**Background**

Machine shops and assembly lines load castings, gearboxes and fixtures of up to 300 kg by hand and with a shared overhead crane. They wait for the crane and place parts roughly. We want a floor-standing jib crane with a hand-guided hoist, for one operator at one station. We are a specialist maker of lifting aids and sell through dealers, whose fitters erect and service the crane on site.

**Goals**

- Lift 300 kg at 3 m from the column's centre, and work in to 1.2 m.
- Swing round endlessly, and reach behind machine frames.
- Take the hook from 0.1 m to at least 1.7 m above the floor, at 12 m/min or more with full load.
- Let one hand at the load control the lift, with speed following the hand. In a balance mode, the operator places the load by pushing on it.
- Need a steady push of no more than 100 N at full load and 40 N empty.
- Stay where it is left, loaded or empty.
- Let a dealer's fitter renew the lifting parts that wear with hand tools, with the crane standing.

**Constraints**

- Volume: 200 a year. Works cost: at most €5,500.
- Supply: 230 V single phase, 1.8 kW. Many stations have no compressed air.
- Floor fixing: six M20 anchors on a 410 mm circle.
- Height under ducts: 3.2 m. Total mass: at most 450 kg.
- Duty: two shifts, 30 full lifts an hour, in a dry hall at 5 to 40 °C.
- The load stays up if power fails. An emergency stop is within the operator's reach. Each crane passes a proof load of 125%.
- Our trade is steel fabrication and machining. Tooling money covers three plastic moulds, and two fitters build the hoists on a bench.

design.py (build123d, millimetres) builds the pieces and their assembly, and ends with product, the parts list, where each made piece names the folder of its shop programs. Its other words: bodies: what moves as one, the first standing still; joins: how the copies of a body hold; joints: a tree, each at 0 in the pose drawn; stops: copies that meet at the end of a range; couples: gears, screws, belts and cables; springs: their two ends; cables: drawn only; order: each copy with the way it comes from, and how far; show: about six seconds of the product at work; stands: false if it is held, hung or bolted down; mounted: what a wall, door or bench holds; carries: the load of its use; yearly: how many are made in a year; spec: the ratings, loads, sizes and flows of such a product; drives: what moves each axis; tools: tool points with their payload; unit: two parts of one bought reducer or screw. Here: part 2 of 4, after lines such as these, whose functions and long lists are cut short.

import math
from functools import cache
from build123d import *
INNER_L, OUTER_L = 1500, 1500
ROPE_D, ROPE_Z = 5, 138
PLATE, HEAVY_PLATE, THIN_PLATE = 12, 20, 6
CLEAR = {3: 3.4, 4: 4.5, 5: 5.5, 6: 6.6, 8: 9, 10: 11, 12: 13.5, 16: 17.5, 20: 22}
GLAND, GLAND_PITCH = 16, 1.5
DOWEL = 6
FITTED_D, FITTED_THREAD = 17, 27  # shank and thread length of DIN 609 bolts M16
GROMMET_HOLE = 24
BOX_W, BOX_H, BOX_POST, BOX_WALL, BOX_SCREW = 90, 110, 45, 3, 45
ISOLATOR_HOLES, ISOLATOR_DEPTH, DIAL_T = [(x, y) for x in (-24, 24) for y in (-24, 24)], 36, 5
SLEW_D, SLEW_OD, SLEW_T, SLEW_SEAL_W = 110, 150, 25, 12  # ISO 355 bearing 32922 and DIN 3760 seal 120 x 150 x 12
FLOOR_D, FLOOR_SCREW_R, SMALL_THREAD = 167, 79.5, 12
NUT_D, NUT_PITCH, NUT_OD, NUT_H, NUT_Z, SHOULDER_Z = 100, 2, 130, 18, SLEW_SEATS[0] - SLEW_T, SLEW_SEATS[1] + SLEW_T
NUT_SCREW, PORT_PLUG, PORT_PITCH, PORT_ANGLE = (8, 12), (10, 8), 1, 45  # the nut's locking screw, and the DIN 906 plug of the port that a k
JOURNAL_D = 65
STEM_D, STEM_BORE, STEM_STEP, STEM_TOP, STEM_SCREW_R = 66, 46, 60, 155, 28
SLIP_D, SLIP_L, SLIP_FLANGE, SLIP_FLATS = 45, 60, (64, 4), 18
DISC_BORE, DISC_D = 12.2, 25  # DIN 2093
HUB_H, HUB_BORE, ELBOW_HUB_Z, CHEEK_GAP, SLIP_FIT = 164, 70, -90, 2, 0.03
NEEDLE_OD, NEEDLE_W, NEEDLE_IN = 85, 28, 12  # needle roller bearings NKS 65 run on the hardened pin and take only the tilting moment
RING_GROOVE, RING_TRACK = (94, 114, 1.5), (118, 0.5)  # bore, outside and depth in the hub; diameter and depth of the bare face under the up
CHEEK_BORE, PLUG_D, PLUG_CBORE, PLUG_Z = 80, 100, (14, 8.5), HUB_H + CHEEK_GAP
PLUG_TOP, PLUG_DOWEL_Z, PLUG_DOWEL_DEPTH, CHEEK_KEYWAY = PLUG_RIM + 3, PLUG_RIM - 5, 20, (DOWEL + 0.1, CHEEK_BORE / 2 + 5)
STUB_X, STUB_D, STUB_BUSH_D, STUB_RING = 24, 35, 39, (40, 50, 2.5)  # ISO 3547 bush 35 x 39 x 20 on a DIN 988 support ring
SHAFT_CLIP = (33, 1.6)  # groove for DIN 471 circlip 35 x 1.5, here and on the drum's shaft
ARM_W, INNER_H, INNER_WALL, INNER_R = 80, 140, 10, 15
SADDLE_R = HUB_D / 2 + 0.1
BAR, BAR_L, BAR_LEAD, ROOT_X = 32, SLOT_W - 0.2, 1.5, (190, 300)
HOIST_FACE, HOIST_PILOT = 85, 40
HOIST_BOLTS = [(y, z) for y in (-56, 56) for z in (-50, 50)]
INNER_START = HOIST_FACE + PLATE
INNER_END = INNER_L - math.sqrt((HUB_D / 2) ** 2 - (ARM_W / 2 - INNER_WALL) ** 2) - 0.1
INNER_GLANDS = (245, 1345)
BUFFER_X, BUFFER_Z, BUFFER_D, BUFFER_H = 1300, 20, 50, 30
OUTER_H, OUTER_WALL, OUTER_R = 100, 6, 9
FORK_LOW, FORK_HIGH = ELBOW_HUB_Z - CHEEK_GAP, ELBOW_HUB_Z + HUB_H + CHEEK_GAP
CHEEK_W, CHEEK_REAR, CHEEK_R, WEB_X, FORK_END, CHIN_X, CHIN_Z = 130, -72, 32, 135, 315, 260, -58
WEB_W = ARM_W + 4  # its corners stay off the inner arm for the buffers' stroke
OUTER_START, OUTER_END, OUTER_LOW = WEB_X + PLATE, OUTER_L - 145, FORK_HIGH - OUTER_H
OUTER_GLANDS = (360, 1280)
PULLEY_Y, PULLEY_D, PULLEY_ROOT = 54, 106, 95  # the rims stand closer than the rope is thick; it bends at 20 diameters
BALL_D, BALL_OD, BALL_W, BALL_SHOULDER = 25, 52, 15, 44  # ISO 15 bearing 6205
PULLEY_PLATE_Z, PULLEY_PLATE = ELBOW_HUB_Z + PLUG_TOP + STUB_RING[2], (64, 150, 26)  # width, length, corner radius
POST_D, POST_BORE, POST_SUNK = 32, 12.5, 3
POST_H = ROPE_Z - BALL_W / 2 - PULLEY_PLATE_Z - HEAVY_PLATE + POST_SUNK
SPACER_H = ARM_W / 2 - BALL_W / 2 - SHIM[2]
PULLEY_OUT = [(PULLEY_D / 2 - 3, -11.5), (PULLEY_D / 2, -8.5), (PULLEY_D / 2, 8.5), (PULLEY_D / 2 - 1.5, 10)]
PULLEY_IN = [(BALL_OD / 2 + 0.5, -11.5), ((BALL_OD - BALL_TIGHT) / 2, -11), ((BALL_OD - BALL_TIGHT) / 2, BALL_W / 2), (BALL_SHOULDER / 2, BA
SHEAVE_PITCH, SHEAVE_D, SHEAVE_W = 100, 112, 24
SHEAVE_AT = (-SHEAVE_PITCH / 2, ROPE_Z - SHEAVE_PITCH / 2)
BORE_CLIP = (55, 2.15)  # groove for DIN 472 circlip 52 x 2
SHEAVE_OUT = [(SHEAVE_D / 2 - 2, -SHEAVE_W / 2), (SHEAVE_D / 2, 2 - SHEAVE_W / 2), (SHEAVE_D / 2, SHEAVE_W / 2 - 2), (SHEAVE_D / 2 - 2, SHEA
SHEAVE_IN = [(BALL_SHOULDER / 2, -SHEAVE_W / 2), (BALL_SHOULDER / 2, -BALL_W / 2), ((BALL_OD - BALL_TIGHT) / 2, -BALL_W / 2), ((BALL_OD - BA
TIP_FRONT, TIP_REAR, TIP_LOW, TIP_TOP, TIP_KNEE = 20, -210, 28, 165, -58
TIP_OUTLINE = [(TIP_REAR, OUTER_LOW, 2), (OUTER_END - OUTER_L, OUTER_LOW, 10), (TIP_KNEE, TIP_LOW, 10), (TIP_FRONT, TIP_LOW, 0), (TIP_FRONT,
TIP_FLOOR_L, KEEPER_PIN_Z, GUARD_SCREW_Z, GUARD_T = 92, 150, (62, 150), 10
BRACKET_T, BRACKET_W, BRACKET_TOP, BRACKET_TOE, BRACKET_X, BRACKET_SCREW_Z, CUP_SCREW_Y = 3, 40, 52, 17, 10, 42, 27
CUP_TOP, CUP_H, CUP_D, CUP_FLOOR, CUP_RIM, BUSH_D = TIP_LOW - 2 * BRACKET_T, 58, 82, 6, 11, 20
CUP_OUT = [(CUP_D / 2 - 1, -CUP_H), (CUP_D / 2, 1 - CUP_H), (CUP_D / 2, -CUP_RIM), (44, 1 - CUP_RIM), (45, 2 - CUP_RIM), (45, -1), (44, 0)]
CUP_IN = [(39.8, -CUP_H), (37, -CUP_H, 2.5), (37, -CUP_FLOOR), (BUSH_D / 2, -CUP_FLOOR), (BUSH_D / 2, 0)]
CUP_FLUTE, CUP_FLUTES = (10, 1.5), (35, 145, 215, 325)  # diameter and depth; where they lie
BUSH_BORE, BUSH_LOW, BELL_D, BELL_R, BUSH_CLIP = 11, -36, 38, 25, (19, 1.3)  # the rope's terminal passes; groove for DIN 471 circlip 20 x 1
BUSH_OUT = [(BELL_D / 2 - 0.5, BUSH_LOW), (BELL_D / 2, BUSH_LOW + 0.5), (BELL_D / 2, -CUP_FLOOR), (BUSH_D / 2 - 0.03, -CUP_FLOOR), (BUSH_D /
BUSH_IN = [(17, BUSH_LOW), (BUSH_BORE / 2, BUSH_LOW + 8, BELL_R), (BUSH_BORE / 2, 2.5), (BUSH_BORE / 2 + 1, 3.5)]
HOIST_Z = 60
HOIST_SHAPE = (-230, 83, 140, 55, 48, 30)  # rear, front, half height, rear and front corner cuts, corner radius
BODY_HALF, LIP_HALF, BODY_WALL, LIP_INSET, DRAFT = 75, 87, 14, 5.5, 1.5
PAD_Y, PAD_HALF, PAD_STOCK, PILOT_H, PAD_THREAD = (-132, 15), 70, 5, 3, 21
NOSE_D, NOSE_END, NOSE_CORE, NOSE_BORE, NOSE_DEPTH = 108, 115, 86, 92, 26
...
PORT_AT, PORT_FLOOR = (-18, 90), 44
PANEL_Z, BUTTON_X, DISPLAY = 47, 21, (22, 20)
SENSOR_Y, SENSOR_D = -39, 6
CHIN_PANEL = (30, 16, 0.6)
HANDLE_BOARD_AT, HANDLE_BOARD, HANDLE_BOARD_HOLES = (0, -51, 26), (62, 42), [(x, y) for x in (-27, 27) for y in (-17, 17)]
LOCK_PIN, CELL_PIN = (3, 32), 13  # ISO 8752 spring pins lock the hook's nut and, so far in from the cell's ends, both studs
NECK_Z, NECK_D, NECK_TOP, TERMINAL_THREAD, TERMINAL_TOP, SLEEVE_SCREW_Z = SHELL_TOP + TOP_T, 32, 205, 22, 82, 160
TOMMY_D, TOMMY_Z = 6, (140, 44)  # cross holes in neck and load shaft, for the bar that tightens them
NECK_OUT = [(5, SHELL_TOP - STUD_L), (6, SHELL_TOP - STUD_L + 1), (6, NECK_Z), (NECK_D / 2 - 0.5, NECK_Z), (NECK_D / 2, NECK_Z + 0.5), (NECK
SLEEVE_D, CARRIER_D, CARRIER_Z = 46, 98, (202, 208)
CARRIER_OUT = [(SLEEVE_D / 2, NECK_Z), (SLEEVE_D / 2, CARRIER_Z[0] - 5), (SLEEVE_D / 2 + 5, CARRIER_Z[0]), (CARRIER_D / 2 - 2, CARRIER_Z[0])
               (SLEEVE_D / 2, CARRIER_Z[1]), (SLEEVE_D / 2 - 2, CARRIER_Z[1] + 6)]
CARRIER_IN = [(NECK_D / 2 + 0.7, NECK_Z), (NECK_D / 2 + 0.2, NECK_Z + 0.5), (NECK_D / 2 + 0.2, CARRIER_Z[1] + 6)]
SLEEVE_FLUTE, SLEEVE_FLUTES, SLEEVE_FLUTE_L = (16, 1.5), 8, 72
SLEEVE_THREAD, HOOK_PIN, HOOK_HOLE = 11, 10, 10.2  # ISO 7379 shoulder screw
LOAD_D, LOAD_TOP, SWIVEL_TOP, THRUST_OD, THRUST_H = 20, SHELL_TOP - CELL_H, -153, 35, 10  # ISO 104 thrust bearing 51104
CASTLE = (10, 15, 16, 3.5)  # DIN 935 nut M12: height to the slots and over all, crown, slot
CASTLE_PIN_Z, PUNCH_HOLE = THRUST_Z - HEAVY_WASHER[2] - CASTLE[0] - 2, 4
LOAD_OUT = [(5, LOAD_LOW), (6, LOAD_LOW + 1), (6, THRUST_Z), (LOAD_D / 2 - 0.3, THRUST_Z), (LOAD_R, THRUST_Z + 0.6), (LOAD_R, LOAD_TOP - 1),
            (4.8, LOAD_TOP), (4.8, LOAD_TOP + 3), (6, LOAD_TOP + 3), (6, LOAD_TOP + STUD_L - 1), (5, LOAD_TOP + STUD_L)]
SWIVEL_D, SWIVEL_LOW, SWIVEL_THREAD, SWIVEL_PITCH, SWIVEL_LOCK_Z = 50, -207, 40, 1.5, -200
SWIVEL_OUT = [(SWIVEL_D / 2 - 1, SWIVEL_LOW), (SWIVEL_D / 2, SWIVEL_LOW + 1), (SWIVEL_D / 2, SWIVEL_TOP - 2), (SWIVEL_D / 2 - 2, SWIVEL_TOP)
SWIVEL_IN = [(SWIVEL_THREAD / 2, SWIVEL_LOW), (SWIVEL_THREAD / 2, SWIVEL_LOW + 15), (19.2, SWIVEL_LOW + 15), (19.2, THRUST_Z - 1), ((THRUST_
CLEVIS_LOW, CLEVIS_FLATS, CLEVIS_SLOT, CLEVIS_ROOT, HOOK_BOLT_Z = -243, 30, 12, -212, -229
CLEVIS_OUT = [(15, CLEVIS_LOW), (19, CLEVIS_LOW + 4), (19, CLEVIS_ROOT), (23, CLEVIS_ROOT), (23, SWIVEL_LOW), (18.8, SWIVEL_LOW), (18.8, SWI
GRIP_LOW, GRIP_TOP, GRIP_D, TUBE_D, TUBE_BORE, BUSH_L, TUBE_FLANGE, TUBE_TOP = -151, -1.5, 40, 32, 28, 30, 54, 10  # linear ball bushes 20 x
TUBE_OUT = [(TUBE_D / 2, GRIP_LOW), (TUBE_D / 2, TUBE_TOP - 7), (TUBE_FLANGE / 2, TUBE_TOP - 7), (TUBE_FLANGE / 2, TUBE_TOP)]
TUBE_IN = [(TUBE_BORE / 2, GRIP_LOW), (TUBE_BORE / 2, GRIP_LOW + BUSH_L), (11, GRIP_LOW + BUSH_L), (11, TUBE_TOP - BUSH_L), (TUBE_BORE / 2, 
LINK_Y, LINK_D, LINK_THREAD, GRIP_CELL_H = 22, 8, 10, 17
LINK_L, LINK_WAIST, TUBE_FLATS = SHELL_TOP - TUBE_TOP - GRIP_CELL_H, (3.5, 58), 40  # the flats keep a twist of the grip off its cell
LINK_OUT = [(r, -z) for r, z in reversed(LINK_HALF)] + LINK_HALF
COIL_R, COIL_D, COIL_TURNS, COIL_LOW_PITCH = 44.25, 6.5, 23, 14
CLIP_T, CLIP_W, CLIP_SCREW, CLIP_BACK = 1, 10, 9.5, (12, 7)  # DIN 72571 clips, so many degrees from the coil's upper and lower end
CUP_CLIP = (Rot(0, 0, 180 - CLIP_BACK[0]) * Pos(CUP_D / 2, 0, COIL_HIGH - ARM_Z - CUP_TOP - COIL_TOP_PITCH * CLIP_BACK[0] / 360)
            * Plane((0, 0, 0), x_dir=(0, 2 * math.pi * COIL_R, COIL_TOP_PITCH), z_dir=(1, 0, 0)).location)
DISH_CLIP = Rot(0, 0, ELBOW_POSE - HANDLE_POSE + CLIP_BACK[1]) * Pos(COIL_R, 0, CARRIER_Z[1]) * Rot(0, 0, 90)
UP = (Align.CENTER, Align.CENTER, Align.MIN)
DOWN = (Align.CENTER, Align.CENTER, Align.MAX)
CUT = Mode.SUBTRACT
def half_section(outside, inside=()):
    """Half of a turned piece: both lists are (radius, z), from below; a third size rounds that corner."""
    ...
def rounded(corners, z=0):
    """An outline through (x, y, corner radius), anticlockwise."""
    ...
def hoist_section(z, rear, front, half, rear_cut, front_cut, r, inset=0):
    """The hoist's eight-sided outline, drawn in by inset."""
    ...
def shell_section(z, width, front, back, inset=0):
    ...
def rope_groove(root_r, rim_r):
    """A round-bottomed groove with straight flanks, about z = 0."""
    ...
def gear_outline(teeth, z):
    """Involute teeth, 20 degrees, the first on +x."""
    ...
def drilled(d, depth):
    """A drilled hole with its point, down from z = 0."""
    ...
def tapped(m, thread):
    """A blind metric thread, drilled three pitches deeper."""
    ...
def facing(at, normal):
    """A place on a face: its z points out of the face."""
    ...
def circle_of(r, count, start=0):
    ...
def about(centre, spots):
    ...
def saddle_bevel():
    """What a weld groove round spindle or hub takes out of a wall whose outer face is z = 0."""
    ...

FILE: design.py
def make_inner_tube():
    with BuildPart() as p:
        with BuildSketch(Plane.YZ.offset(INNER_START)):
            RectangleRounded(ARM_W, INNER_H, INNER_R)
            RectangleRounded(ARM_W - 2 * INNER_WALL, INNER_H - 2 * INNER_WALL, INNER_R - INNER_WALL, mode=CUT)
        extrude(amount=INNER_END - INNER_START)
        with Locations((INNER_L, 0, 0)):
            Hole(SADDLE_R)
        with Locations(*[facing((INNER_L, 0, side * INNER_H / 2), (0, 0, side)) for side in (-1, 1)]):
            add(saddle_bevel(), mode=CUT)  # top and bottom wall are welded through, flush with their faces
        with Locations(*[(x, 0, -INNER_H / 2) for x in INNER_GLANDS]):
            Hole(GLAND / 2, 2 * INNER_WALL)
        with Locations(facing((BUFFER_X, 0, BUFFER_Z), (0, 1, 0))):
            Hole(10 / 2)
    return p.part


def make_bolt_bar():
    with BuildPart() as p:
        Box(BAR, BAR, BAR_L)
        chamfer(p.edges().filter_by(Plane.XY), BAR_LEAD)
        Hole(FITTED_D / 2)
    return p.part


def make_hoist_flange():
    with BuildPart() as p:
        with BuildSketch():
            RectangleRounded(2 * PAD_HALF + 6, INNER_H + 20, 10)
            Circle(HOIST_PILOT / 2 + 0.2, mode=CUT)
            with Locations(*HOIST_BOLTS):
                Circle(CLEAR[12] / 2, mode=CUT)
        extrude(amount=PLATE)
    return p.part


# ================================================================ fork, outer arm and tip
def cheek_outline(end):
    return rounded([(CHEEK_REAR, -CHEEK_W / 2, CHEEK_R), (end, -CHEEK_W / 2, 6), (end, CHEEK_W / 2, 6), (CHEEK_REAR, CHEEK_W / 2, CHEEK_R)])


def make_upper_cheek():
    with BuildPart() as p:
        extrude(cheek_outline(FORK_END), HEAVY_PLATE)
        Hole(CHEEK_BORE / 2)
        Cylinder(RING_TRACK[0] / 2, RING_TRACK[1], align=UP, mode=CUT)
        Box(CHEEK_KEYWAY[1], CHEEK_KEYWAY[0], 3 * HEAVY_PLATE, align=(Align.MIN, Align.CENTER, Align.CENTER), mode=CUT)
    return p.part


def make_lower_cheek():
    with BuildPart() as p:
        extrude(cheek_outline(CHIN_X + 8), HEAVY_PLATE)
        Hole((JOURNAL_D + SLIP_FIT) / 2)
    return p.part


def make_fork_web():
    with BuildPart() as p:
        with BuildSketch():
            Rectangle(WEB_W, FORK_HIGH - FORK_LOW, align=(Align.CENTER, Align.MIN))
        extrude(amount=PLATE)
    return p.part


def make_fork_side():
    with BuildPart() as p:
        extrude(rounded([(OUTER_START, FORK_LOW, 0), (CHIN_X, FORK_LOW, 0), (FORK_END, CHIN_Z, 6), (FORK_END, FORK_HIGH, 0), (OUTER_START, FORK_HIGH, 0)]), PLATE)
    return p.part


def make_outer_tube():
    with BuildPart() as p:
        with BuildSketch(Plane.YZ.offset(OUTER_START)):
            RectangleRounded(ARM_W, OUTER_H, OUTER_R)
            RectangleRounded(ARM_W - 2 * OUTER_WALL, OUTER_H - 2 * OUTER_WALL, OUTER_R - OUTER_WALL, mode=CUT)
        extrude(amount=OUTER_END - OUTER_START)
        with Locations(*[(x, 0, -OUTER_H / 2) for x in OUTER_GLANDS]):
            Hole(GLAND / 2, 2 * OUTER_WALL)
    return p.part


def make_tip_plate():
    with BuildPart() as p:
        extrude(rounded(TIP_OUTLINE), THIN_PLATE)
        for spots, d in (([SHEAVE_AT], FITTED_D), ([(SHEAVE_AT[0], KEEPER_PIN_Z)], DOWEL), ([(-BRACKET_X, BRACKET_SCREW_Z), (BRACKET_X, BRACKET_SCREW_Z)], 5)):
            with Locations(*spots):
                Hole(d / 2)
    return p.part


def make_tip_front():
    with BuildPart() as p:
        with BuildSketch():
            with Locations((0, (TIP_LOW + TIP_TOP) / 2)):
                Rectangle(ARM_W + 2 * THIN_PLATE, TIP_TOP - TIP_LOW)
            with Locations(*[(0, z) for z in GUARD_SCREW_Z]):
                Circle(CLEAR[5] / 2, mode=CUT)
        extrude(amount=THIN_PLATE)
    return p.part


def make_tip_floor():
    with BuildPart() as p:
        with BuildSketch():
            Rectangle(TIP_FLOOR_L, ARM_W, align=(Align.MIN, Align.CENTER))
        extrude(amount=THIN_PLATE)
    return p.part


PULLEY_SPOTS = [(0, PULLEY_Y), (0, -PULLEY_Y)]


def make_pulley_plate():
    """One piece, without a weld; the rope swings it to half the fold."""
    with BuildPart() as p:
        with BuildSketch():
            RectangleRounded(*PULLEY_PLATE)
            Circle(STUB_BUSH_D / 2, mode=CUT)
        extrude(amount=HEAVY_PLATE)
        with Locations(*[(x, y, HEAVY_PLATE) for x, y in PULLEY_SPOTS]):
            CounterBoreHole(12 / 2, (POST_D + 0.1) / 2, POST_SUNK)
    return p.part


def post_profile(foot, seat, bore):
    """A bored post with a seat for a 6205 inner ring on top."""
    return [(POST_D / 2 - 1, 0), (POST_D / 2, 1), (POST_D / 2, foot), (BALL_D / 2, foot), (BALL_D / 2, foot + seat - 0.5), (BALL_D / 2 - 0.5, foot + seat)], [(bore / 2, 0), (bore / 2, foot + seat)]


POST_PROFILE, SPACER_PROFILE = post_profile(POST_H, BALL_W - 0.5, POST_BORE), post_profile(SPACER_H, BALL_W / 2 - 0.5, FITTED_D)


def make_pulley_post():
    with BuildPart() as p:
        revolve(half_section(*POST_PROFILE), Axis.Z)
    return p.part


def make_sheave_spacer():
    with BuildPart() as p:
        revolve(half_section(*SPACER_PROFILE), Axis.Z)
    return p.part


def make_guide_pulley():
    with BuildPart() as p:
        revolve(half_section(PULLEY_OUT, PULLEY_IN), Axis.Z)
        revolve(rope_groove(PULLEY_ROOT / 2, PULLEY_D / 2), Axis.Z, mode=CUT)
        with Locations((0, 0, -BALL_W / 2)):
            Cylinder(BORE_CLIP[0] / 2, BORE_CLIP[1], align=DOWN, mode=CUT)
    return p.part


def make_tip_sheave():
    with BuildPart() as p:
        revolve(half_section(SHEAVE_OUT, SHEAVE_IN), Axis.Z)
        revolve(rope_groove((SHEAVE_PITCH - ROPE_D) / 2, SHEAVE_D / 2), Axis.Z, mode=CUT)
        with Locations((0, 0, BALL_W / 2)):
            Cylinder(BORE_CLIP[0] / 2, BORE_CLIP[1], align=UP, mode=CUT)
    return p.part


def make_rope_guard():
    """Keeps a slack rope in the tip sheave"""
    with BuildPart() as p:
        with BuildSketch():
            with Locations((0, sum(GUARD_SCREW_Z) / 2)):
                RectangleRounded(30, GUARD_SCREW_Z[1] - GUARD_SCREW_Z[0] + 22, 4)
            with Locations(*[(0, z) for z in GUARD_SCREW_Z]):
                Circle(5 / 2, mode=CUT)
        extrude(amount=GUARD_T)
    return p.part


def make_cup_bracket():
    """An angle: its foot lies on the cup, its leg on the tip plate."""
    inner, high = ARM_W / 2 + THIN_PLATE, BRACKET_TOP - CUP_TOP
    with BuildPart() as p:
        angle = rounded([(BRACKET_TOE, 0, 0), (inner + BRACKET_T, 0, 2 * BRACKET_T), (inner + BRACKET_T, high, 0), (inner, high, 0), (inner, BRACKET_T, BRACKET_T), (BRACKET_TOE, BRACKET_T, 0)])
        extrude(Plane.YZ * angle, BRACKET_W / 2, both=True)
        with Locations((-BRACKET_X, CUP_SCREW_Y), (BRACKET_X, CUP_SCREW_Y)):
            Hole(CLEAR[5] / 2)
        with Locations(*[facing((x, inner, BRACKET_SCREW_Z - CUP_TOP), (0, 1, 0)) for x in (-BRACKET_X, BRACKET_X)]):
            Hole(CLEAR[5] / 2)
    return p.part


CUP_FLUTE_SPOTS = [spot for angle in CUP_FLUTES for spot in circle_of((CUP_D + CUP_FLUTE[0]) / 2 - CUP_FLUTE[1], 1, angle)]


def make_coil_cup():
    with BuildPart() as p:
        revolve(half_section(CUP_OUT, CUP_IN), Axis.Z)
        with GridLocations(2 * BRACKET_X, 2 * CUP_SCREW_Y, 2, 2):
            Hole(CLEAR[5] / 2)
        with Locations(*[(x, y, -CUP_RIM) for x, y in CUP_FLUTE_SPOTS]):
            Cylinder(CUP_FLUTE[0] / 2, CUP_H, align=DOWN, mode=CUT)
        with Locations(CUP_CLIP * Pos(0, CLIP_SCREW)):
            Hole(4 / 2, 10)
    return p.part


def make_rope_bush():
    """A bell mouth: the arms are towed by the rope, which leans on it."""
    with BuildPart() as p:
        revolve(half_section(BUSH_OUT, BUSH_IN), Axis.Z)
        add(ring(BUSH_CLIP[0], BUSH_D + 2, BUSH_CLIP[1]), mode=CUT)
    return p.part


# ================================================================ hoist
@cache
def hoist_casting():
    """The body as cast, before its nose is cored; it parts at z = 0."""
    with BuildPart() as p:
        extrude(hoist_section(0, *HOIST_SHAPE), LIP_HALF, taper=DRAFT, both=True)
        front = HOIST_FACE + PAD_STOCK
        extrude(rounded([(30, PAD_Y[0], 0), (front, PAD_Y[0], 8), (front, PAD_Y[1], 8), (30, PAD_Y[1], 0)]), PAD_HALF, taper=DRAFT, both=True)
        with BuildSketch(Plane.YZ.offset(20)):
            with Locations((NOSE_Y, 0)):
                Circle(NOSE_D / 2)
        extrude(amount=NOSE_END + CAST_STOCK - 20)
        with Locations(*[(HOIST_SHAPE[1], NOSE_Y, side * NOSE_D / 2) for side in (-1, 1)]):
            Box(NOSE_END, NOSE_SEAM, NOSE_SEAM, rotation=(45, 0, 0), align=(Align.MIN, Align.CENTER, Align.CENTER), mode=CUT)
        extrude(rounded(BELLY), BELLY_HALF, taper=DRAFT, both=True)
        extrude(hoist_section(0, *HOIST_SHAPE, BODY_WALL), LIP_HALF + 1, taper=-DRAFT, both=True, mode=CUT)
        extrude(rounded([(52, -112, 0), (78, -112, 0), (78, PAD_Y[1] + 8, 0), (52, 0, 8)]), PAD_HALF - 2, taper=DRAFT, both=True)  # backs the flange screws
        for x in PILLAR_X:
            for side in (-1, 1):
                pillar = [(x - 21, side * PILLAR_EDGE, 8), (x + 21, side * PILLAR_EDGE, 8), (x + 32, side * 132, 0), (x - 32, side * 132, 0)]
                extrude(rounded(pillar[::side]), INSIDE_HALF + CAST_STOCK, taper=DRAFT, both=True)
    return p.part


def make_hoist_body():
    with BuildPart() as p:
        add(hoist_casting())
        with Locations(facing((NOSE_END, NOSE_Y, 0), (1, 0, 0))):
            Cylinder(NOSE_CORE / 2, NOSE_END - 10, align=DOWN, mode=CUT)
            Cylinder(NOSE_BORE / 2, NOSE_DEPTH, align=DOWN, mode=CUT)
            Cylinder(NOSE_D, 10, align=UP, mode=CUT)
        with Locations(facing((GUIDE_X + GUIDE_L / 2, NOSE_Y, 0), (0, 1, 0))):
            Cylinder(6 / 2, NOSE_D, align=UP, mode=CUT)  # holds the rope guide
        split(bisect_by=Plane.YZ.offset(REAR_FLAT))
        # the face for the arm, with its pilot
        with BuildSketch(Plane.YZ.offset(HOIST_FACE)):
            with Locations((sum(PAD_Y) / 2, 0)):
                Rectangle(PAD_Y[1] - PAD_Y[0] + 4, 2 * PAD_HALF + 4)
            with Locations((-HOIST_Z, 0)):
                Circle(HOIST_PILOT / 2, mode=CUT)
        extrude(amount=10, mode=CUT)
        with Locations(facing((HOIST_FACE + PILOT_H, -HOIST_Z, 0), (1, 0, 0))):
            Cylinder(HOIST_PILOT, 10, align=UP, mode=CUT)
        with Locations(*[facing((HOIST_FACE, z - HOIST_Z, y), (1, 0, 0)) for y, z in HOIST_BOLTS]):
            add(tapped(12, PAD_THREAD), mode=CUT)
        for side in (-1, 1):
            # the lip for the cover, and the seats for the side plate
            with BuildSketch(Plane.XY.offset(side * BODY_HALF)):
                Rectangle(600, 600)
                add(hoist_section(0, *HOIST_SHAPE, LIP_INSET), mode=CUT)
            extrude(amount=side * 20, mode=CUT)
            with BuildSketch(Plane.XY.offset(side * INSIDE_HALF)):
                with Locations(*[(x, way * PILLAR_SPOT[2]) for x in PILLAR_X for way in (-1, 1)]):
                    RectangleRounded(*PILLAR_SPOT[:2], PILLAR_CORNER)
            extrude(amount=side * 40, mode=CUT)
            with Locations(*[facing((x, y, side * INSIDE_HALF), (0, 0, side)) for x, y in PILLAR_SCREWS]):
                add(tapped(8, PILLAR_THREAD), mode=CUT)
            with Locations(*[facing((x, y, side * INSIDE_HALF), (0, 0, side)) for x, y in PILLAR_DOWELS]):
                add(drilled(DOWEL - 0.2, DOWEL_DEPTH + 2), mode=CUT)
                Cylinder(DOWEL / 2, DOWEL_DEPTH, align=DOWN, mode=CUT)
            with Locations(*[facing((x, 0, side * COVER_SCREW_Z), (0, 1, 0)) for x in COVER_SCREW_X]):
                Hole(4 / 2)
        with Locations((*DRUM_AT, INSIDE_HALF + SIDE_T - CASE_RELIEF[1])):
            Cylinder(CASE_RELIEF[0], CASE_H, align=UP, mode=CUT)
        with Locations(*[facing((x, -GLAND_SPOT[1], z), (0, -1, 0)) for x, z in HOIST_GLANDS]):
            Cylinder(GLAND_SPOT[0] / 2, 5, align=UP, mode=CUT)
            Cylinder(GLAND / 2, 20, align=DOWN, mode=CUT)
    return p.part


def creases(part, angle):
    """The edges at which the surface turns by more than the angle."""
    normals = {}
    for face in part.faces():
        for edge in face.edges():
            normals.setdefault(edge, []).append(face.normal_at(edge @ 0.5))
    return ShapeList(edge for edge, pair in normals.items() if pair[0].get_angle(pair[-1]) > angle)


def cover_scoops(grow):
    with BuildPart() as p:
        for z, rear, front, half in SCOOP_ROWS:
            with BuildSketch(Plane.XY.offset(z)) as s:
                rear, front, half = rear - grow / 2, front + grow / 2, half - grow
                Polygon((rear, half), (front, half), (front + SCOOP_FLANK / 2, half + SCOOP_FLANK), (rear - SCOOP_FLANK / 2, half + SCOOP_FLANK), align=None)
                fillet(s.vertices().group_by(Axis.Y)[0], SCOOP_R + grow)
        loft(ruled=True)
        mirror(about=Plane.XZ)
    return p.part


def cover_skin():
    with BuildPart() as p:
        loft([hoist_section(*row) for row in COVER_ROWS], ruled=True)
        add(cover_scoops(0), mode=CUT)
    return p.part


def cover_room():
    with BuildPart() as p:
        loft([hoist_section(z - drop, *row, COVER_WALL) for (z, *row), drop in zip(COVER_ROWS, COVER_DROPS)], ruled=True)
        add(cover_scoops(COVER_WALL), mode=CUT)
        fillet(creases(p.part, COVER_CREASE).filter_by_position(Axis.Z, SCOOP_ROWS[0][0], COVER_L), COVER_FILLET)
    return p.part

def cover_louvres():
    with BuildPart() as p:
        with BuildSketch(Plane.YZ.offset(60)):
            with Locations(*[(side * (LOUVRE[0] / 2 + 6), LOUVRE_START + k * LOUVRE_STEP) for k in range(LOUVRES) for side in (-1, 1)]):
                SlotOverall(*LOUVRE)
        extrude(amount=30)
    return p.part


def make_hoist_cover():
    """The same on both sides; the louvres face the arm."""
    with BuildPart() as p:
        add(cover_skin())
        add(cover_room(), mode=CUT)
        add(cover_louvres(), mode=CUT)
        with Locations(*[facing((x, 0, COVER_SCREW_Z - BODY_HALF), (0, 1, 0)) for x in COVER_SCREW_X]):
            Hole(CLEAR[4] / 2)
    return p.part


def side_plate():
    """What gear plate and bearing plate share; z = 0 is the face toward the drum."""
    with BuildPart() as p:
        extrude(rounded(SIDE_OUTLINE), SIDE_T)
        with BuildSketch():
            with Locations(CABLE_SLOT[:2]):
                SlotOverall(*CABLE_SLOT[2:])
        extrude(amount=SIDE_T, mode=CUT)
        with Locations((*DRUM_AT, SIDE_T)):
            CounterBoreHole(SHOULDER_D / 2, SHAFT_BORE / 2, SIDE_T + INSIDE_HALF - SHAFT_SEAT)
        for spots, d in ((PILLAR_SCREWS, CLEAR[8]), (PILLAR_DOWELS, PLATE_DOWEL), (KEEPERS, CLEAR[6]), (TRAY_POSTS, 6)):
            with Locations(*spots):
                Hole(d / 2)
    return p.part


def make_gear_plate():
    with BuildPart() as p:
        add(side_plate())
        with Locations(MOTOR_AT):
            Hole(REDUCER_PILOT / 2)
            with PolarLocations(REDUCER_SCREW_R, 4, 45):
                Hole(CLEAR[6] / 2)
        with Locations(*CASE_SCREWS):
            Hole(4 / 2)
    return p.part


def make_bearing_plate():
    with BuildPart() as p:
        add(mirror(side_plate(), Plane.XY.offset(SIDE_T / 2), mode=Mode.PRIVATE))
        with BuildSketch():
            with Locations(MOTOR_AT):
                RectangleRounded(MOTOR_FRAME + 3, MOTOR_FRAME + 3, 6)
        extrude(amount=SIDE_T, mode=CUT)
        with Locations(DRUM_AT), PolarLocations(LIMIT_SCREW_R, 3, 90):
            Hole(3 / 2)
        with Locations(*about(RESISTOR_AT, RESISTOR_HOLES)):
            Hole(4 / 2)
    return p.part


def case_section(wall=0):
    """Round both gears and the heads of the rope keepers' screws; with a wall, round the case's own screws too."""
    with BuildSketch() as s:
        for spot, r in (*zip((DRUM_AT, MOTOR_AT), CASE_ROOM), *[(spot, CASE_KEEPER_R) for spot in KEEPERS]):
            with Locations(spot):
                Circle(r + wall)
        with Locations((CASE_BAY[0] - wall, CASE_BAY[1] - wall)):
            Rectangle(DRUM_AT[0] - CASE_BAY[0], DRUM_AT[1] - CASE_BAY[1], align=Align.MIN)
        if wall:
            with Locations(*CASE_SCREWS):
                Circle(CASE_BOSS)
        fillet(s.vertices(), 2)
    return s.sketch


def case_form(wall=0):
    """Widest at the lid."""
    with BuildPart() as p:
        extrude(case_section(wall), CASE_H)
        draft(p.faces().filter_by(Axis.Z, reverse=True), Plane.XY.offset(CASE_H), -CASE_DRAFT)
    return p.part


def case_moulding():
    with BuildPart() as room:
        add(case_form())
        with Locations((CASE_FLOOR_X, DRUM_AT[1])):
            Box(WHEEL_R, 2 * WHEEL_R, CASE_WALL, align=(Align.MIN, Align.CENTER, Align.MIN), mode=CUT)
        fillet(room.edges(Select.LAST).sort_by(Axis.X)[-1], CASE_FILLET)  # between floor and wall
    with BuildPart() as p:
        add(case_form(CASE_WALL))
        add(room.part, mode=CUT)
        with Locations(*CASE_SCREWS):
            Cone(CLEAR[4] / 2, CLEAR[4] / 2 + CASE_H * math.tan(math.radians(CASE_DRAFT)), CASE_H, align=UP, mode=CUT)
    return p.part


CASE_PORT = Pos(CASE_NIPPLE[0], CASE_BAY[1] - CASE_WALL, CASE_H) * Rot(CASE_DRAFT, 0, 0) * Pos(0, 0, -CASE_NIPPLE[1]) * Rot(90, 0, 0)


def make_gear_case():
    """Shuts the spur gears and their grease in, between gear plate and lid; both faces get a bead of sealant"""
    with BuildPart() as p:
        add(case_moulding())
        with Locations(CASE_PORT):
            Hole(6.2 / 2, 2 * CASE_WALL)
    return p.part


def make_gear_lid():
    with BuildPart() as p:
        with BuildSketch():
            add(case_section(CASE_WALL))
            with Locations(*CASE_SCREWS):
                Circle(CLEAR[4] / 2, mode=CUT)
        extrude(amount=CASE_LID_T)
    return p.part


def ramp_path():
    """The middle of the slot for the rope's end, in the pocket's x and z: tangent, ramp and straight."""
    r = RAMP_R + (RAMP_W - ROPE_D) / 2
    middle, start = [(-r * math.sin(math.radians(a)), r * math.cos(math.radians(a)) - RAMP_R) for a in (RAMP_ANGLE / 2, RAMP_ANGLE)]
    lead = (start[0] - POCKET_SEAT * math.cos(math.radians(RAMP_ANGLE)), start[1] - POCKET_SEAT * math.sin(math.radians(RAMP_ANGLE)))
    return lead, start, middle, (0, r - RAMP_R), (POCKET_END, r - RAMP_R)


STOP_SCREW_SEAT = POCKET * Pos(STOP_SCREW_X, 0, -POCKET_D / 2 - 0.5)


def make_drum():
    with BuildPart() as turn:
        with BuildSketch(Plane.XZ):
            with Locations((DRUM_ROOT + DRUM_GROOVE_R, 0)):
                Circle(DRUM_GROOVE_R)
        sweep(path=Edge.make_helix(DRUM_LEAD, DRUM_LEAD, DRUM_ROOT), is_frenet=True)
    lead, start, middle, top, end = ramp_path()
    with BuildPart() as slot:
        with BuildLine(Plane.XZ) as path:
            Line(lead, start)
            ThreePointArc(start, middle, top)
            Line(top, end)
        with BuildSketch(Plane.YZ.offset(end[0])):
            with Locations((0, end[1] + RAMP_R / 2)):
                SlotCenterToCenter(RAMP_R, RAMP_W, rotation=90)
        sweep(path=path.wire())
    with BuildPart() as p:
        revolve(half_section(DRUM_OUT, DRUM_IN), Axis.Z)
        for k in range(DRUM_Z[0] // DRUM_LEAD - 1, DRUM_Z[1] // DRUM_LEAD + 2):
            with Locations((0, 0, k * DRUM_LEAD)):
                add(turn.part, mode=CUT)
        Box(KEY_WAY, KEY_W, 200, align=(Align.MIN, Align.CENTER, Align.CENTER), mode=CUT)
        with Locations(POCKET * facing((POCKET_SEAT, 0, 0), (1, 0, 0))):
            Cylinder(POCKET_D / 2, POCKET_END, align=UP, mode=CUT)
        with Locations(POCKET):
            add(slot.part, mode=CUT)
        with Locations(STOP_SCREW_SEAT):  # a screw's head keeps the stop in when the rope is slack
            Cylinder(9 / 2, RAMP_R, align=UP, mode=CUT)
            add(tapped(5, SMALL_THREAD), mode=CUT)
    return p.part


def make_drum_shaft():
    with BuildPart() as p:
        revolve(half_section(SHAFT_OUT), Axis.Z)
        for z in SHAFT_CLIP_Z:
            with Locations((0, 0, z)):
                add(ring(SHAFT_CLIP[0], SHAFT_D + 2, SHAFT_CLIP[1]), mode=CUT)
        with BuildSketch(Plane.YZ.offset(SHAFT_D / 2 - KEY_SUNK)):
            for middle, length in SHAFT_KEYS:
                with Locations((0, middle)):
                    SlotOverall(length, KEY_W, rotation=90)
        extrude(amount=10, mode=CUT)
        with Locations((0, 0, SHAFT_ENDS[0])):
            Box(2 * SHAFT_D, *DOG_SLOT, align=UP, mode=CUT)
    return p.part


def make_drum_wheel():
    with BuildPart() as p:
        revolve(half_section(WHEEL_OUT, WHEEL_IN), Axis.Z)
        extrude(gear_outline(WHEEL_TEETH, 0), 200, mode=Mode.INTERSECT)
        Box(KEY_WAY, KEY_W, 400, align=(Align.MIN, Align.CENTER, Align.CENTER), mode=CUT)
    return p.part


def make_pinion():
    with BuildPart() as p:
        revolve(half_section(PINION_OUT, PINION_IN), Axis.Z)
        extrude(gear_outline(PINION_TEETH, 0), 200, mode=Mode.INTERSECT)
        Box(OUTPUT_KEY[2], OUTPUT_KEY[0], 400, align=(Align.MIN, Align.CENTER, Align.CENTER), mode=CUT)
    return p.part


def make_rope_keeper():
    """Holds a slack rope in the drum's groove."""
    with BuildPart() as p:
        Cylinder(KEEPER_D / 2, 2 * INSIDE_HALF)
        chamfer(p.edges().filter_by(GeomType.CIRCLE), 0.5)
        with Locations(*[facing((0, 0, side * INSIDE_HALF), (0, 0, side)) for side in (-1, 1)]):
            add(tapped(6, KEEPER_THREAD), mode=CUT)
    return p.part


def make_rope_guide():
    """Slides out when its set screw is undone, which opens the way to the rope's anchor."""
    with BuildPart() as p:
        revolve(half_section(GUIDE_OUT), Axis.Z)
        with BuildSketch():
            SlotOverall(*GUIDE_SLOT)
        extrude(amount=GUIDE_L, mode=CUT)
        with Locations(facing((0, GUIDE_OUT[1][0], GUIDE_L / 2), (0, 1, 0))):
            add(drilled(*GUIDE_DIMPLE), mode=CUT)
    return p.part


def tray(*holes):
    with BuildPart() as p:
        with BuildSketch():
            add(rounded(TRAY_OUTLINE))
            with Locations(CABLE_SLOT[:2]):
                SlotOverall(*CABLE_SLOT[2:], mode=CUT)
            for spots, d in ((TRAY_POSTS, CLEAR[6]), *holes):
                with Locations(*spots):
                    Circle(d / 2, mode=CUT)
        extrude(amount=TRAY_T)
    return p.part


DRIVE_TAPS = about(DRIVE_AT, DRIVE_HOLES) + about(RELAY_AT, RELAY_HOLES)
CONTROL_TAPS = about(CONTACTOR_AT, CONTACTOR_HOLES) + about(FILTER_AT, FILTER_HOLES)
EARTH_AT = (-55, 92)


def make_drive_tray():
    with BuildPart() as p:
        add(tray((DRIVE_TAPS, 4)))
    return p.part


def make_control_tray():
    with BuildPart() as p:
        add(tray((CONTROL_TAPS + [EARTH_AT], 4), (about(CONTROLLER_AT, CONTROLLER_HOLES), 3), (about(SUPPLY_AT, SUPPLY_HOLES), CLEAR[3])))
        with BuildSketch():
            with Locations((MOTOR_AT[0] - 20, MOTOR_AT[1])):
                RectangleRounded(MOTOR_FRAME + 44, MOTOR_FRAME + 4, 6)  # open to the rear, so that the tray slides off past the motor
        extrude(amount=TRAY_T, mode=CUT)
    return p.part


def bare_board(size, holes, d):
    with BuildPart() as p:
        with BuildSketch():
            Rectangle(*size)
            with Locations(*holes):
                Circle(d / 2, mode=CUT)
        extrude(amount=BOARD_T)
    return p.part


def make_controller_board():
    return bare_board(CONTROLLER, CONTROLLER_HOLES, 3.2)


# ================================================================ handle
def make_handle_board():
    return bare_board(HANDLE_BOARD, HANDLE_BOARD_HOLES, 2.7)


def make_neck():
    with BuildPart() as p:
        revolve(half_section(NECK_OUT), Axis.Z)
        with Locations((0, 0, NECK_TOP)):
            add(tapped(10, TERMINAL_THREAD), mode=CUT)
        for z, d in ((TOMMY_Z[0], TOMMY_D), (SHELL_TOP - CELL_PIN, LOCK_PIN[0])):
            with Locations(facing((0, 0, z), (1, 0, 0))):
                Hole(d / 2)
        with Locations(facing((0, -NECK_D / 2, SLEEVE_SCREW_Z), (0, -1, 0))):
            add(tapped(5, SLEEVE_THREAD), mode=CUT)
    return p.part


SLEEVE_FLUTE_SPOTS = circle_of((SLEEVE_D + SLEEVE_FLUTE[0]) / 2 - SLEEVE_FLUTE[1], SLEEVE_FLUTES, 180 / SLEEVE_FLUTES)


def make_coil_carrier():
    """A sleeve over the neck, with a dish for the coil's last turn."""
    with BuildPart() as p:
        revolve(half_section(CARRIER_OUT, CARRIER_IN), Axis.Z)
        with Locations(facing((0, -SLEEVE_D / 2, SLEEVE_SCREW_Z), (0, -1, 0))):
            Cylinder(CLEAR[5] / 2, 10, align=DOWN, mode=CUT)
        with Locations(*[(x, y, NECK_Z) for x, y in SLEEVE_FLUTE_SPOTS]):
            Cylinder(SLEEVE_FLUTE[0] / 2, SLEEVE_FLUTE_L, align=UP, mode=CUT)
        with Locations(DISH_CLIP * Pos(0, CLIP_SCREW)):
            Hole(4 / 2, 10)
    return p.part


def make_top_plate():
    with BuildPart() as p:
        extrude(shell_section(0, *TOP_ROW[1:]), TOP_T)
        Hole(POST_BORE / 2)
        for spots, d in ((TOP_SCREWS, 4), ([(-SOCKET_X, 0), (SOCKET_X, 0)], GLAND)):
            with Locations(*spots):
                Hole(d / 2)
        with Locations((0, LINK_Y, TOP_T)):
            CounterSinkHole(CLEAR[4] / 2, 4.5, counter_sink_angle=90)
    return p.part


def shell_lip(z, height):
    """Locates a shell in the band."""
    with BuildPart() as p:
        extrude(shell_section(z, *BAND_ROWS[0][1:], SHELL_WALL + 0.3), height, both=True)
        extrude(shell_section(z, *BAND_ROWS[0][1:], SHELL_WALL + 3), height, both=True, mode=CUT)
    return p.part


def make_upper_shell():
    ports = [facing((side * PORT_FLOOR, *PORT_AT), (side, 0, 0)) for side in (-1, 1)]
    with BuildPart() as skin:
        loft([shell_section(*row) for row in UPPER_ROWS], ruled=True)
    with BuildPart() as p:
        add(skin.part)
        loft([shell_section(*UPPER_ROWS[0], SHELL_WALL + 0.5), shell_section(SHELL_TOP - 3, *UPPER_ROWS[1][1:], SHELL_WALL - 0.5)], ruled=True, mode=CUT)
        with Locations(*[(x, y, BAND_Z[1]) for x, y in SHELL_TIES]):
            Cylinder(5.5, 40, align=UP)
        with Locations(*[(x, y, SHELL_TOP) for x, y in TOP_SCREWS]):
            Cylinder(4.5, 14, align=DOWN)
        with Locations(STOP_SEAT * Pos(0, 0, -SHELL_WALL)):
            Cylinder(19.5, 15, align=UP)
        with Locations(*[port * Pos(0, 0, -SHELL_WALL) for port in ports]):
            Cylinder(14.5, 15, align=UP)
        add(skin.part, mode=Mode.INTERSECT)
        add(shell_lip(BAND_Z[1] - 0.5, 2.5))
        with Locations(STOP_SEAT):
            Cylinder(17, 20, align=UP, mode=CUT)
            Hole(16.2 / 2, 5)
        with Locations(*ports):
            Cylinder(12, 20, align=UP, mode=CUT)
        with Locations(ports[0]):
            Hole(16.2 / 2, 5)
        with BuildSketch(Plane.XY.offset(SHELL_TOP)):
            Circle(LINK_Y + 6)
            SlotCenterToCenter(2 * SOCKET_X, 17)
        extrude(amount=-4, mode=CUT)
        with Locations(*[(x, y, BAND_Z[1]) for x, y in SHELL_TIES]):
            Cylinder(2.5, 8, align=UP, mode=CUT)
        with Locations(*[(x, y, SHELL_TOP) for x, y in TOP_SCREWS]):
            Cylinder(1.4, 14, align=DOWN, mode=CUT)
    return p.part


def make_shell_band():
    with BuildPart() as p:
        loft([shell_section(*row) for row in BAND_ROWS], ruled=True)
        loft([shell_section(*row, SHELL_WALL) for row in BAND_ROWS], ruled=True, mode=CUT)
        with Locations(*[(x, y, BAND_Z[0]) for x, y in SHELL_TIES]):
            Cylinder(4.5, BAND_Z[1] - BAND_Z[0], align=UP)
        with Locations(*[(math.copysign(46.5, x), y - math.copysign(1, y), sum(BAND_Z) / 2) for x, y in SHELL_TIES]):
            Box(17, 2.5, 36)  # webs from the columns to the wall
        with Locations(*SHELL_TIES):
            Hole(CLEAR[4] / 2)
        with BuildSketch(Plane.XZ.offset(70)):
            with Locations((0, PANEL_Z)):
                Rectangle(*DISPLAY)
                with GridLocations(2 * BUTTON_X, 0, 2, 1):
                    Circle(12.2 / 2)
        extrude(amount=20, mode=CUT)
    return p.part


def make_lower_shell():
    posts = about(HANDLE_BOARD_AT, HANDLE_BOARD_HOLES)
    with BuildPart() as skin:
        loft([shell_section(*row) for row in LOWER_ROWS], ruled=True)
    with BuildPart() as p:
        add(skin.part)
        loft([shell_section(SHELL_WALL, *LOWER_ROWS[0][1:], 1), shell_section(*LOWER_ROWS[1], 4), shell_section(*LOWER_ROWS[2], SHELL_WALL + 0.5)], ruled=True, mode=CUT)
        for spots, r, height in ((SHELL_TIES, 6, BAND_Z[0]), (posts, 3, BAND_Z[0]), ([(0, SENSOR_Y)], SENSOR_D / 2 + 2, 10)):
            with Locations(*spots):
                Cylinder(r, height, align=UP)
        add(skin.part, mode=Mode.INTERSECT)
        with Locations(*[(x, y, BAND_Z[0]) for x, y in posts]):
            Cylinder(3, HANDLE_BOARD_AT[2] - BAND_Z[0], align=UP)
        add(shell_lip(BAND_Z[0] + 0.5, 2.5))
        Box(TUBE_FLATS + 7, TUBE_FLATS, TUBE_TOP, align=UP)  # cheeks for the grip tube's flats
        with BuildSketch():
            Circle(TUBE_FLANGE / 2 + 1.5)
            Rectangle(TUBE_FLATS + 0.6, 2 * TUBE_FLANGE, mode=Mode.INTERSECT)
        extrude(amount=TUBE_TOP, mode=CUT)
        with Locations(*SHELL_TIES):
            Hole(CLEAR[4] / 2)
            Cylinder(4, TIE_SEAT, align=UP, mode=CUT)
        with Locations((0, SENSOR_Y)):
            Hole(SENSOR_D / 2 + 0.1)
        (low, _, toe, _), (high, _, chin, _) = LOWER_ROWS[:2]
        with BuildSketch(Plane((0, (toe + chin) / 2, (low + high) / 2), x_dir=(1, 0, 0), z_dir=(0, low - high, chin - toe))):
            RectangleRounded(*CHIN_PANEL[:2], 2)
        extrude(amount=CHIN_PANEL[2], both=True, mode=CUT)
        with Locations(*[(x, y, HANDLE_BOARD_AT[2]) for x, y in posts]):
            Cylinder(0.85, 7, align=DOWN, mode=CUT)
    return p.part


def make_load_shaft():
    with BuildPart() as p:
        revolve(half_section(LOAD_OUT), Axis.Z)
        for z, d in ((TOMMY_Z[1], TOMMY_D), (LOAD_TOP + CELL_PIN, LOCK_PIN[0]), (CASTLE_PIN_Z, LOCK_PIN[0])):
            with Locations(facing((0, 0, z), (1, 0, 0))):
                Hole(d / 2)
    return p.part


def make_grip_link():
    """Hangs the grip's own cell from the top plate, past the load cell; its waist bends and keeps side forces off the cell."""
    with BuildPart() as p:
        revolve(half_section(LINK_OUT), Axis.Z)
        with Locations(*[facing((0, 0, side * LINK_L / 2), (0, 0, side)) for side in (-1, 1)]):
            add(tapped(4, LINK_THREAD), mode=CUT)
    return p.part


def make_grip_tube():
    with BuildPart() as p:
        revolve(half_section(TUBE_OUT, TUBE_IN), Axis.Z)
        Box(TUBE_FLATS, 2 * TUBE_FLANGE, -4 * GRIP_LOW, mode=Mode.INTERSECT)
        with Locations((0, LINK_Y)):
            Hole(4 / 2)
    return p.part


def make_swivel_body():
    with BuildPart() as p:
        revolve(half_section(SWIVEL_OUT, SWIVEL_IN), Axis.Z)
        with Locations(facing((0, 0, SWIVEL_LOCK_Z), (0, 1, 0))):
            Cylinder(5 / 2, SWIVEL_D, align=UP, mode=CUT)
        with Locations(facing((0, 0, CASTLE_PIN_Z), (1, 0, 0))):
            Hole(PUNCH_HOLE / 2)  # the nut's pin is driven and inspected through it
    return p.part


def make_clevis():
    """Screws into the swivel body, where a set screw locks it."""
    with BuildPart() as p:
        revolve(half_section(CLEVIS_OUT), Axis.Z)
        with Locations((0, 0, CLEVIS_ROOT)):
            Box(CLEVIS_SLOT, 60, 60, align=DOWN, mode=CUT)
            with GridLocations(CLEVIS_FLATS + 20, 0, 2, 1):
                Box(20, 60, 60, align=DOWN, mode=CUT)
        with Locations(facing((0, 0, HOOK_BOLT_Z), (1, 0, 0))):
            Hole(HOOK_HOLE / 2)
    return p.part


# ================================================================ standard parts
ACROSS_FLATS = {3: 5.5, 5: 8, 6: 10, 8: 13, 10: 16, 12: 18, 16: 24, 20: 30}


def ring(bore, outside, height):
    with BuildPart() as p:
        Cylinder(outside / 2, height, align=UP)
        Hole(bore / 2)
    return p.part


def hexagon(flats, height, bore=0):
    corner = flats / math.sqrt(3)
    with BuildPart() as p:
        with BuildSketch():
            RegularPolygon(corner, 6)
        extrude(amount=height)
        edge = min(0.06 * flats, height / 4)
        revolve(half_section([(flats / 2 - 0.05, 0), (corner + 0.05, edge), (corner + 0.05, height - edge), (flats / 2 - 0.05, height)]), Axis.Z, mode=Mode.INTERSECT)
        if bore:
            Hole(bore / 2)
    return p.part


def screw(head, m, length, socket=0):
    """A head's outline (radius, z) on a shank, with a hexagon socket."""
    with BuildPart() as p:
        revolve(half_section([(m / 2 - 0.1 * m, -length), (m / 2, 0.1 * m - length), *head]), Axis.Z)
        if socket:
            with BuildSketch(Plane.XY.offset(head[-1][1])):
                RegularPolygon(socket / 2, 6, major_radius=False)
            extrude(amount=-0.4 * m, mode=CUT)
    return p.part


@cache
def cap_screw(m, length):
    d, key = {3: (5.5, 2.5), 4: (7, 3), 5: (8.5, 4), 6: (10, 5), 8: (13, 6), 10: (16, 8), 12: (18, 10)}[m]
    return screw([(m / 2, 0), (d / 2, 0), (d / 2, 0.9 * m), (d / 2 - 0.1 * m, m)], m, length, key)


@cache
def button_screw(m, length):
    return screw([(m / 2, 0), (0.95 * m, 0), (0.95 * m, 0.1 * m), (0.75 * m, 0.35 * m), (0.42 * m, 0.55 * m)], m, length, 0.6 * m)


def sunk_screw(m, length):
    return screw([(m / 2, -0.62 * m), (1.12 * m, 0)], m, length, 0.6 * m)


def tapping_screw(d, length):
    return screw([(d / 2, 0), (0.94 * d, 0), (0.94 * d, 0.48 * d), (0.64 * d, 0.8 * d)], d, length, 0.55 * d)


def set_screw(m, length):
    return screw([(m / 2, 0)], m, length, m / 2)


@cache
def hex_bolt(m, length):
    with BuildPart() as p:
        add(hexagon(ACROSS_FLATS[m], 0.63 * m))
        add(screw([(m / 2, 0)], m, length))
    return p.part


@cache
def fitted_bolt(length):
    with BuildPart() as p:
        add(hexagon(ACROSS_FLATS[16], 10))
        add(screw([(16 / 2, FITTED_THREAD - length), (FITTED_D / 2, FITTED_THREAD - length + 0.5), (FITTED_D / 2, 0)], 16, length))
    return p.part


def make_hook_pin():
    """A shoulder screw; z = 0 is the end of its shoulder."""
    return screw([(4, -2.8), (3.1, -2.8), (3.1, 0), (HOOK_PIN / 2, 0), (HOOK_PIN / 2, CLEVIS_FLATS), (8, CLEVIS_FLATS), (8, CLEVIS_FLATS + 6.4), (7.4, CLEVIS_FLATS + 7)], 8, 13, 5)


@cache
def lock_nut(m):
    """ISO 7040, with its nylon ring."""
    height = {5: 4.7, 8: 6.8, 16: 14.8}[m]
    with BuildPart() as p:
        add(hexagon(ACROSS_FLATS[m], height))
        with Locations((0, 0, height)):
            Cone(0.47 * ACROSS_FLATS[m], 0.4 * ACROSS_FLATS[m], 0.3 * m, align=UP)
        Hole(m / 2)
    return p.part


def make_castle_nut():
    with BuildPart() as p:
        add(hexagon(ACROSS_FLATS[12], CASTLE[0]))
        Cylinder(CASTLE[2] / 2, CASTLE[1], align=UP)
        Hole(12 / 2)
        for angle in (0, 60, 120):
            with Locations(Pos(0, 0, CASTLE[0]) * Rot(0, 0, angle)):
                Box(2 * CASTLE[2], CASTLE[3], CASTLE[1], align=UP, mode=CUT)
    return p.part


WASHER = {16: (17, 30, 3), 20: (21, 37, 3)}


def dowel(d, length):
    with BuildPart() as p:
        Cylinder(d / 2, length, align=UP)
        chamfer(p.edges().filter_by(GeomType.CIRCLE), 0.1 * d)
    return p.part


def key(width, height, length):
    """Lies along z, its underside on x = 0."""
    with BuildPart() as p:
        with BuildSketch(Plane.YZ):
            SlotOverall(length, width, rotation=90)
        extrude(amount=height)
    return p.part


def circlip(bore, outside, thick):
    with BuildPart() as p:
        add(ring(bore, outside, thick))
        Box(5, outside, 3 * thick, align=(Align.CENTER, Align.MAX, Align.CENTER), mode=CUT)
    return p.part


def heat_set_insert(m, length):
    with BuildPart() as p:
        Cylinder((m + 1) / 2, length, align=DOWN)
        Hole(m / 2)
    return p.part


STUD = {3: 6, 5: 8, 6: 10}


@cache
def standoff(m, length):
    with BuildPart() as p:
        add(hexagon(ACROSS_FLATS[m], length))
        Cylinder(m / 2, STUD[m], align=DOWN)
        with Locations((0, 0, length)):
            Cylinder(m / 2, 2 * m + 1, align=DOWN, mode=CUT)
    return p.part


def make_gland():
    with BuildPart() as p:
        add(hexagon(19, 3.5))
        revolve(half_section([(GLAND / 2, -8), (GLAND / 2, 0), (7.6, 0), (7.6, 5.5), (10.6, 5.5), (10.6, 19), (10, 21), (7.6, 25)]), Axis.Z)
        Hole(4.2)
    return p.part


def make_grommet():
    with BuildPart() as p:
        revolve(half_section([(GROMMET_HOLE / 2 + 1, -2), (GROMMET_HOLE / 2 + 1.5, 0), (GROMMET_HOLE / 2, 0), (GROMMET_HOLE / 2, PLATE), (GROMMET_HOLE / 2 + 3, PLATE), (GROMMET_HOLE / 2 + 3, PLATE + 2)], [(9, -2), (9, PLATE + 2)]), Axis.Z)
    return p.part


def make_edge_trim():
    length, width = CABLE_SLOT[2:]
    with BuildPart() as p:
        for grow, z, height in ((2, -1, 1), (0, 0, TRAY_T), (5, TRAY_T, 1)):
            with BuildSketch(Plane.XY.offset(z)):
                SlotOverall(length + grow, width + grow)
                SlotOverall(length - 2, width - 2, mode=CUT)
            extrude(amount=height)
    return p.part


def disc_spring(thick, high):
    with BuildPart() as p:
        revolve(half_section([(DISC_D / 2, 0), (DISC_D / 2, thick)], [(DISC_BORE / 2, high - thick), (DISC_BORE / 2, high)]), Axis.Z)
    return p.part


def make_grease_nipple():
    with BuildPart() as p:
        add(hexagon(7, 3))
        revolve(half_section([(2.4, -5.5), (3, -4.9), (3, 3), (2.45, 4.4), (2.45, 5.8), (3.25, 6.8), (3.25, 7.9), (1.6, 10.5)]), Axis.Z)
    return p.part


def make_cable_clip():
    """Its hood pinches a cable, which lies along x, against the face z = 0."""
    r = COIL_D / 2 - 0.15
    with BuildPart() as p:
        with BuildSketch(Plane.YZ):
            with Locations((0, COIL_D / 2)):
                Circle(r + CLIP_T)
                Rectangle(2 * (r + CLIP_T), COIL_D, align=(Align.CENTER, Align.MAX), mode=CUT)
                Rectangle(r + CLIP_T, COIL_D / 2, align=(Align.MIN, Align.MAX))
                Rectangle(r + CLIP_T, COIL_D / 4, align=(Align.MAX, Align.MAX))
                Circle(r, mode=CUT)
                Rectangle(2 * r, COIL_D, align=(Align.CENTER, Align.MAX), mode=CUT)
            with Locations((r, 0)):
                Rectangle(CLIP_SCREW + CLIP_W / 2 - r, CLIP_T, align=(Align.MIN, Align.MIN))
        extrude(amount=CLIP_W / 2, both=True)
        with Locations((0, CLIP_SCREW)):
            Hole(CLEAR[4] / 2)
    return p.part


def make_rating_plate():
    with BuildPart() as p:
        with BuildSketch():
            RectangleRounded(*RATING_PLATE[:2], 2)
        extrude(amount=RATING_PLATE[2])
    return p.part


def make_earth_lug():
    with BuildPart() as p:
        add(ring(4.3, 8, 0.8))
        with Locations((3.5, 0, 0)):
            Box(6, 3.6, 0.8, align=(Align.MIN, Align.CENTER, Align.MIN))
        with Locations(facing((7, 0, 2.2), (1, 0, 0))):
            Cylinder(2.2, 9, align=UP)
    return p.part


def make_anchor():
    """Only what stands above the slab is drawn, not the 170 bonded into it"""
    with BuildPart() as p:
        add(dowel(20, HEAVY_PLATE + 28))
    return p.part


# bore, outside, width, width of the cup, apex, the cup's angle
SLEW_BEARING = (SLEW_D, SLEW_OD, SLEW_T, 20, -283, 13.5)


def race(z, apex, angle):
    return (z - apex) * math.tan(math.radians(angle))

def bearing_cup(bore, outside, wide, cup, *cone):
    with BuildPart() as p:
        revolve(half_section([(outside / 2 - 1.5, 0), (outside / 2, 1.5), (outside / 2, cup)], [(race(z, *cone) + 0.04, z) for z in (0, cup)]), Axis.Z)
    return p.part


def bearing_cone(bore, outside, wide, cup, *cone):
    """Its rollers and cage are drawn as one band."""
    small, large = race(3, *cone), race(cup, *cone)
    with BuildPart() as p:
        revolve(half_section([(bore / 2 + 3, 0), (bore / 2 + 3, 3), (small, 3), (large, cup), (large - 4, wide - 3), (large - 4, wide)], [(bore / 2, 0), (bore / 2, wide - 1.5), (bore / 2 + 1.5, wide)]), Axis.Z)
    return p.part


def make_needle_bearing():
    """Its needles and cage are drawn as one band."""
    r, rim = JOURNAL_D / 2 + 0.015, NEEDLE_OD / 2
    with BuildPart() as p:
        revolve(half_section([(rim - 1, 0), (rim, 1), (rim, NEEDLE_W - 1), (rim - 1, NEEDLE_W)], [(r + 1, 0), (r + 1, 4), (r, 4.5), (r, NEEDLE_W - 4.5), (r + 1, NEEDLE_W - 4), (r + 1, NEEDLE_W)]), Axis.Z)
    return p.part


def shaft_seal(shaft, outside, wide):
    """Open toward +z."""
    r, rim = shaft / 2, outside / 2
    with BuildPart() as p:
        revolve(half_section([(rim - 0.7, 0), (rim, 1), (rim, wide - 1), (rim - 0.7, wide), (rim - 2.7, wide), (rim - 2.7, 2.8), (r + 3.4, 2.8), (r + 3.6, wide - 0.5)],
                             [(r + 2.2, 0), (r + 2, 2.8), (r, wide - 2.8), (r + 2.3, wide - 0.5)]), Axis.Z)
    return p.part


def make_spindle_nut():
    with BuildPart() as p:
        revolve(half_section([(NUT_OD / 2 - 5, 0), (NUT_OD / 2, 3), (NUT_OD / 2, NUT_H - 1), (NUT_OD / 2 - 1, NUT_H)], [(NUT_D / 2, 0), (NUT_D / 2, NUT_H)]), Axis.Z)
        with PolarLocations(NUT_OD / 2, 4, 45):
            Box(8, 10, 3 * NUT_H, mode=CUT)
        with Locations(facing((0, 0, NUT_H / 2), (1, 0, 0))):
            Cylinder(NUT_SCREW[0] / 2, NUT_OD, align=UP, mode=CUT)
    return p.part


def make_thrust_shaft_washer():
    """Its balls and cage are drawn as one ring."""
    with BuildPart() as p:
        add(ring(LOAD_D, THRUST_OD - 0.6, 2.8))
        with Locations((0, 0, THRUST_H / 2)):
            Torus((LOAD_D + THRUST_OD) / 4, 2.5)
    return p.part


def make_thrust_housing_washer():
    with BuildPart() as p:
        with Locations((0, 0, THRUST_H - 2.45)):
            add(ring(LOAD_D + 1, THRUST_OD, 2.45))
    return p.part


# ================================================================ bought units
def make_slip_ring_stator():
    with BuildPart() as p:
        Cylinder(SLIP_D / 2, SLIP_L, align=DOWN)
        Cylinder(SLIP_FLANGE[0] / 2, SLIP_FLANGE[1], align=UP)
        with PolarLocations(STEM_SCREW_R, 3):
            Hole(CLEAR[4] / 2)
        Hole(8.05)
        with Locations((0, 0, -9.9)):
            Cylinder(14.05, SLIP_L - 11.8, align=DOWN, mode=CUT)
    return p.part


def make_slip_ring_rotor():
    with BuildPart() as p:
        revolve(half_section([(14, 2 - SLIP_L), (14, -10), (8, -10), (8, 4.2), (11, 4.2), (11, 15), (9, 17)]), Axis.Z)
        with GridLocations(0, SLIP_FLATS + 10, 1, 2):
            Box(SLIP_D, 10, SLIP_L, align=UP, mode=CUT)
    return p.part


def make_buffer():
    with BuildPart() as p:
        Cylinder(BUFFER_D / 2, BUFFER_H, align=UP)
        chamfer(p.edges().sort_by(Axis.Z)[-1], 1)
        with Locations((0, 0, BUFFER_H)):
            Hole(9, 8)
        Cylinder(10 / 2, 12, align=DOWN)
    return p.part


def make_isolator_body():
    with BuildPart() as p:
        with BuildSketch(Plane.XY.offset(-BOX_WALL)):
            RectangleRounded(58, 58, 4)
        extrude(amount=-ISOLATOR_DEPTH)
        Hole(4, 20)
        with Locations(*[(x, y, -BOX_WALL) for x, y in ISOLATOR_HOLES]):
            Cylinder(4 / 2, 12, align=DOWN, mode=CUT)
    return p.part


def make_isolator_front():
    with BuildPart() as p:
        with BuildSketch():
            RectangleRounded(64, 64, 4)
            Circle(4.2, mode=CUT)
            with Locations(*ISOLATOR_HOLES):
                Circle(CLEAR[4] / 2, mode=CUT)
        extrude(amount=DIAL_T)
    return p.part


def make_isolator_knob():
    with BuildPart() as p:
        with Locations((0, 0, DIAL_T)):
            Cone(25, 23, 9, align=UP)
        with BuildSketch(Plane.XY.offset(DIAL_T + 9)):
            SlotOverall(44, 11, rotation=90)
        extrude(amount=13, taper=4)
        Cylinder(4.03, 2 * DIAL_T + 20)
    return p.part


def motor_flange(z):
    with BuildSketch(Plane.XY.offset(z)) as s:
        RectangleRounded(MOTOR_FRAME, MOTOR_FRAME, 6)
    return s.sketch


def motor_frame(z):
    return hoist_section(z, -MOTOR_FRAME / 2, MOTOR_FRAME / 2, MOTOR_FRAME / 2, 30, 30, 5)
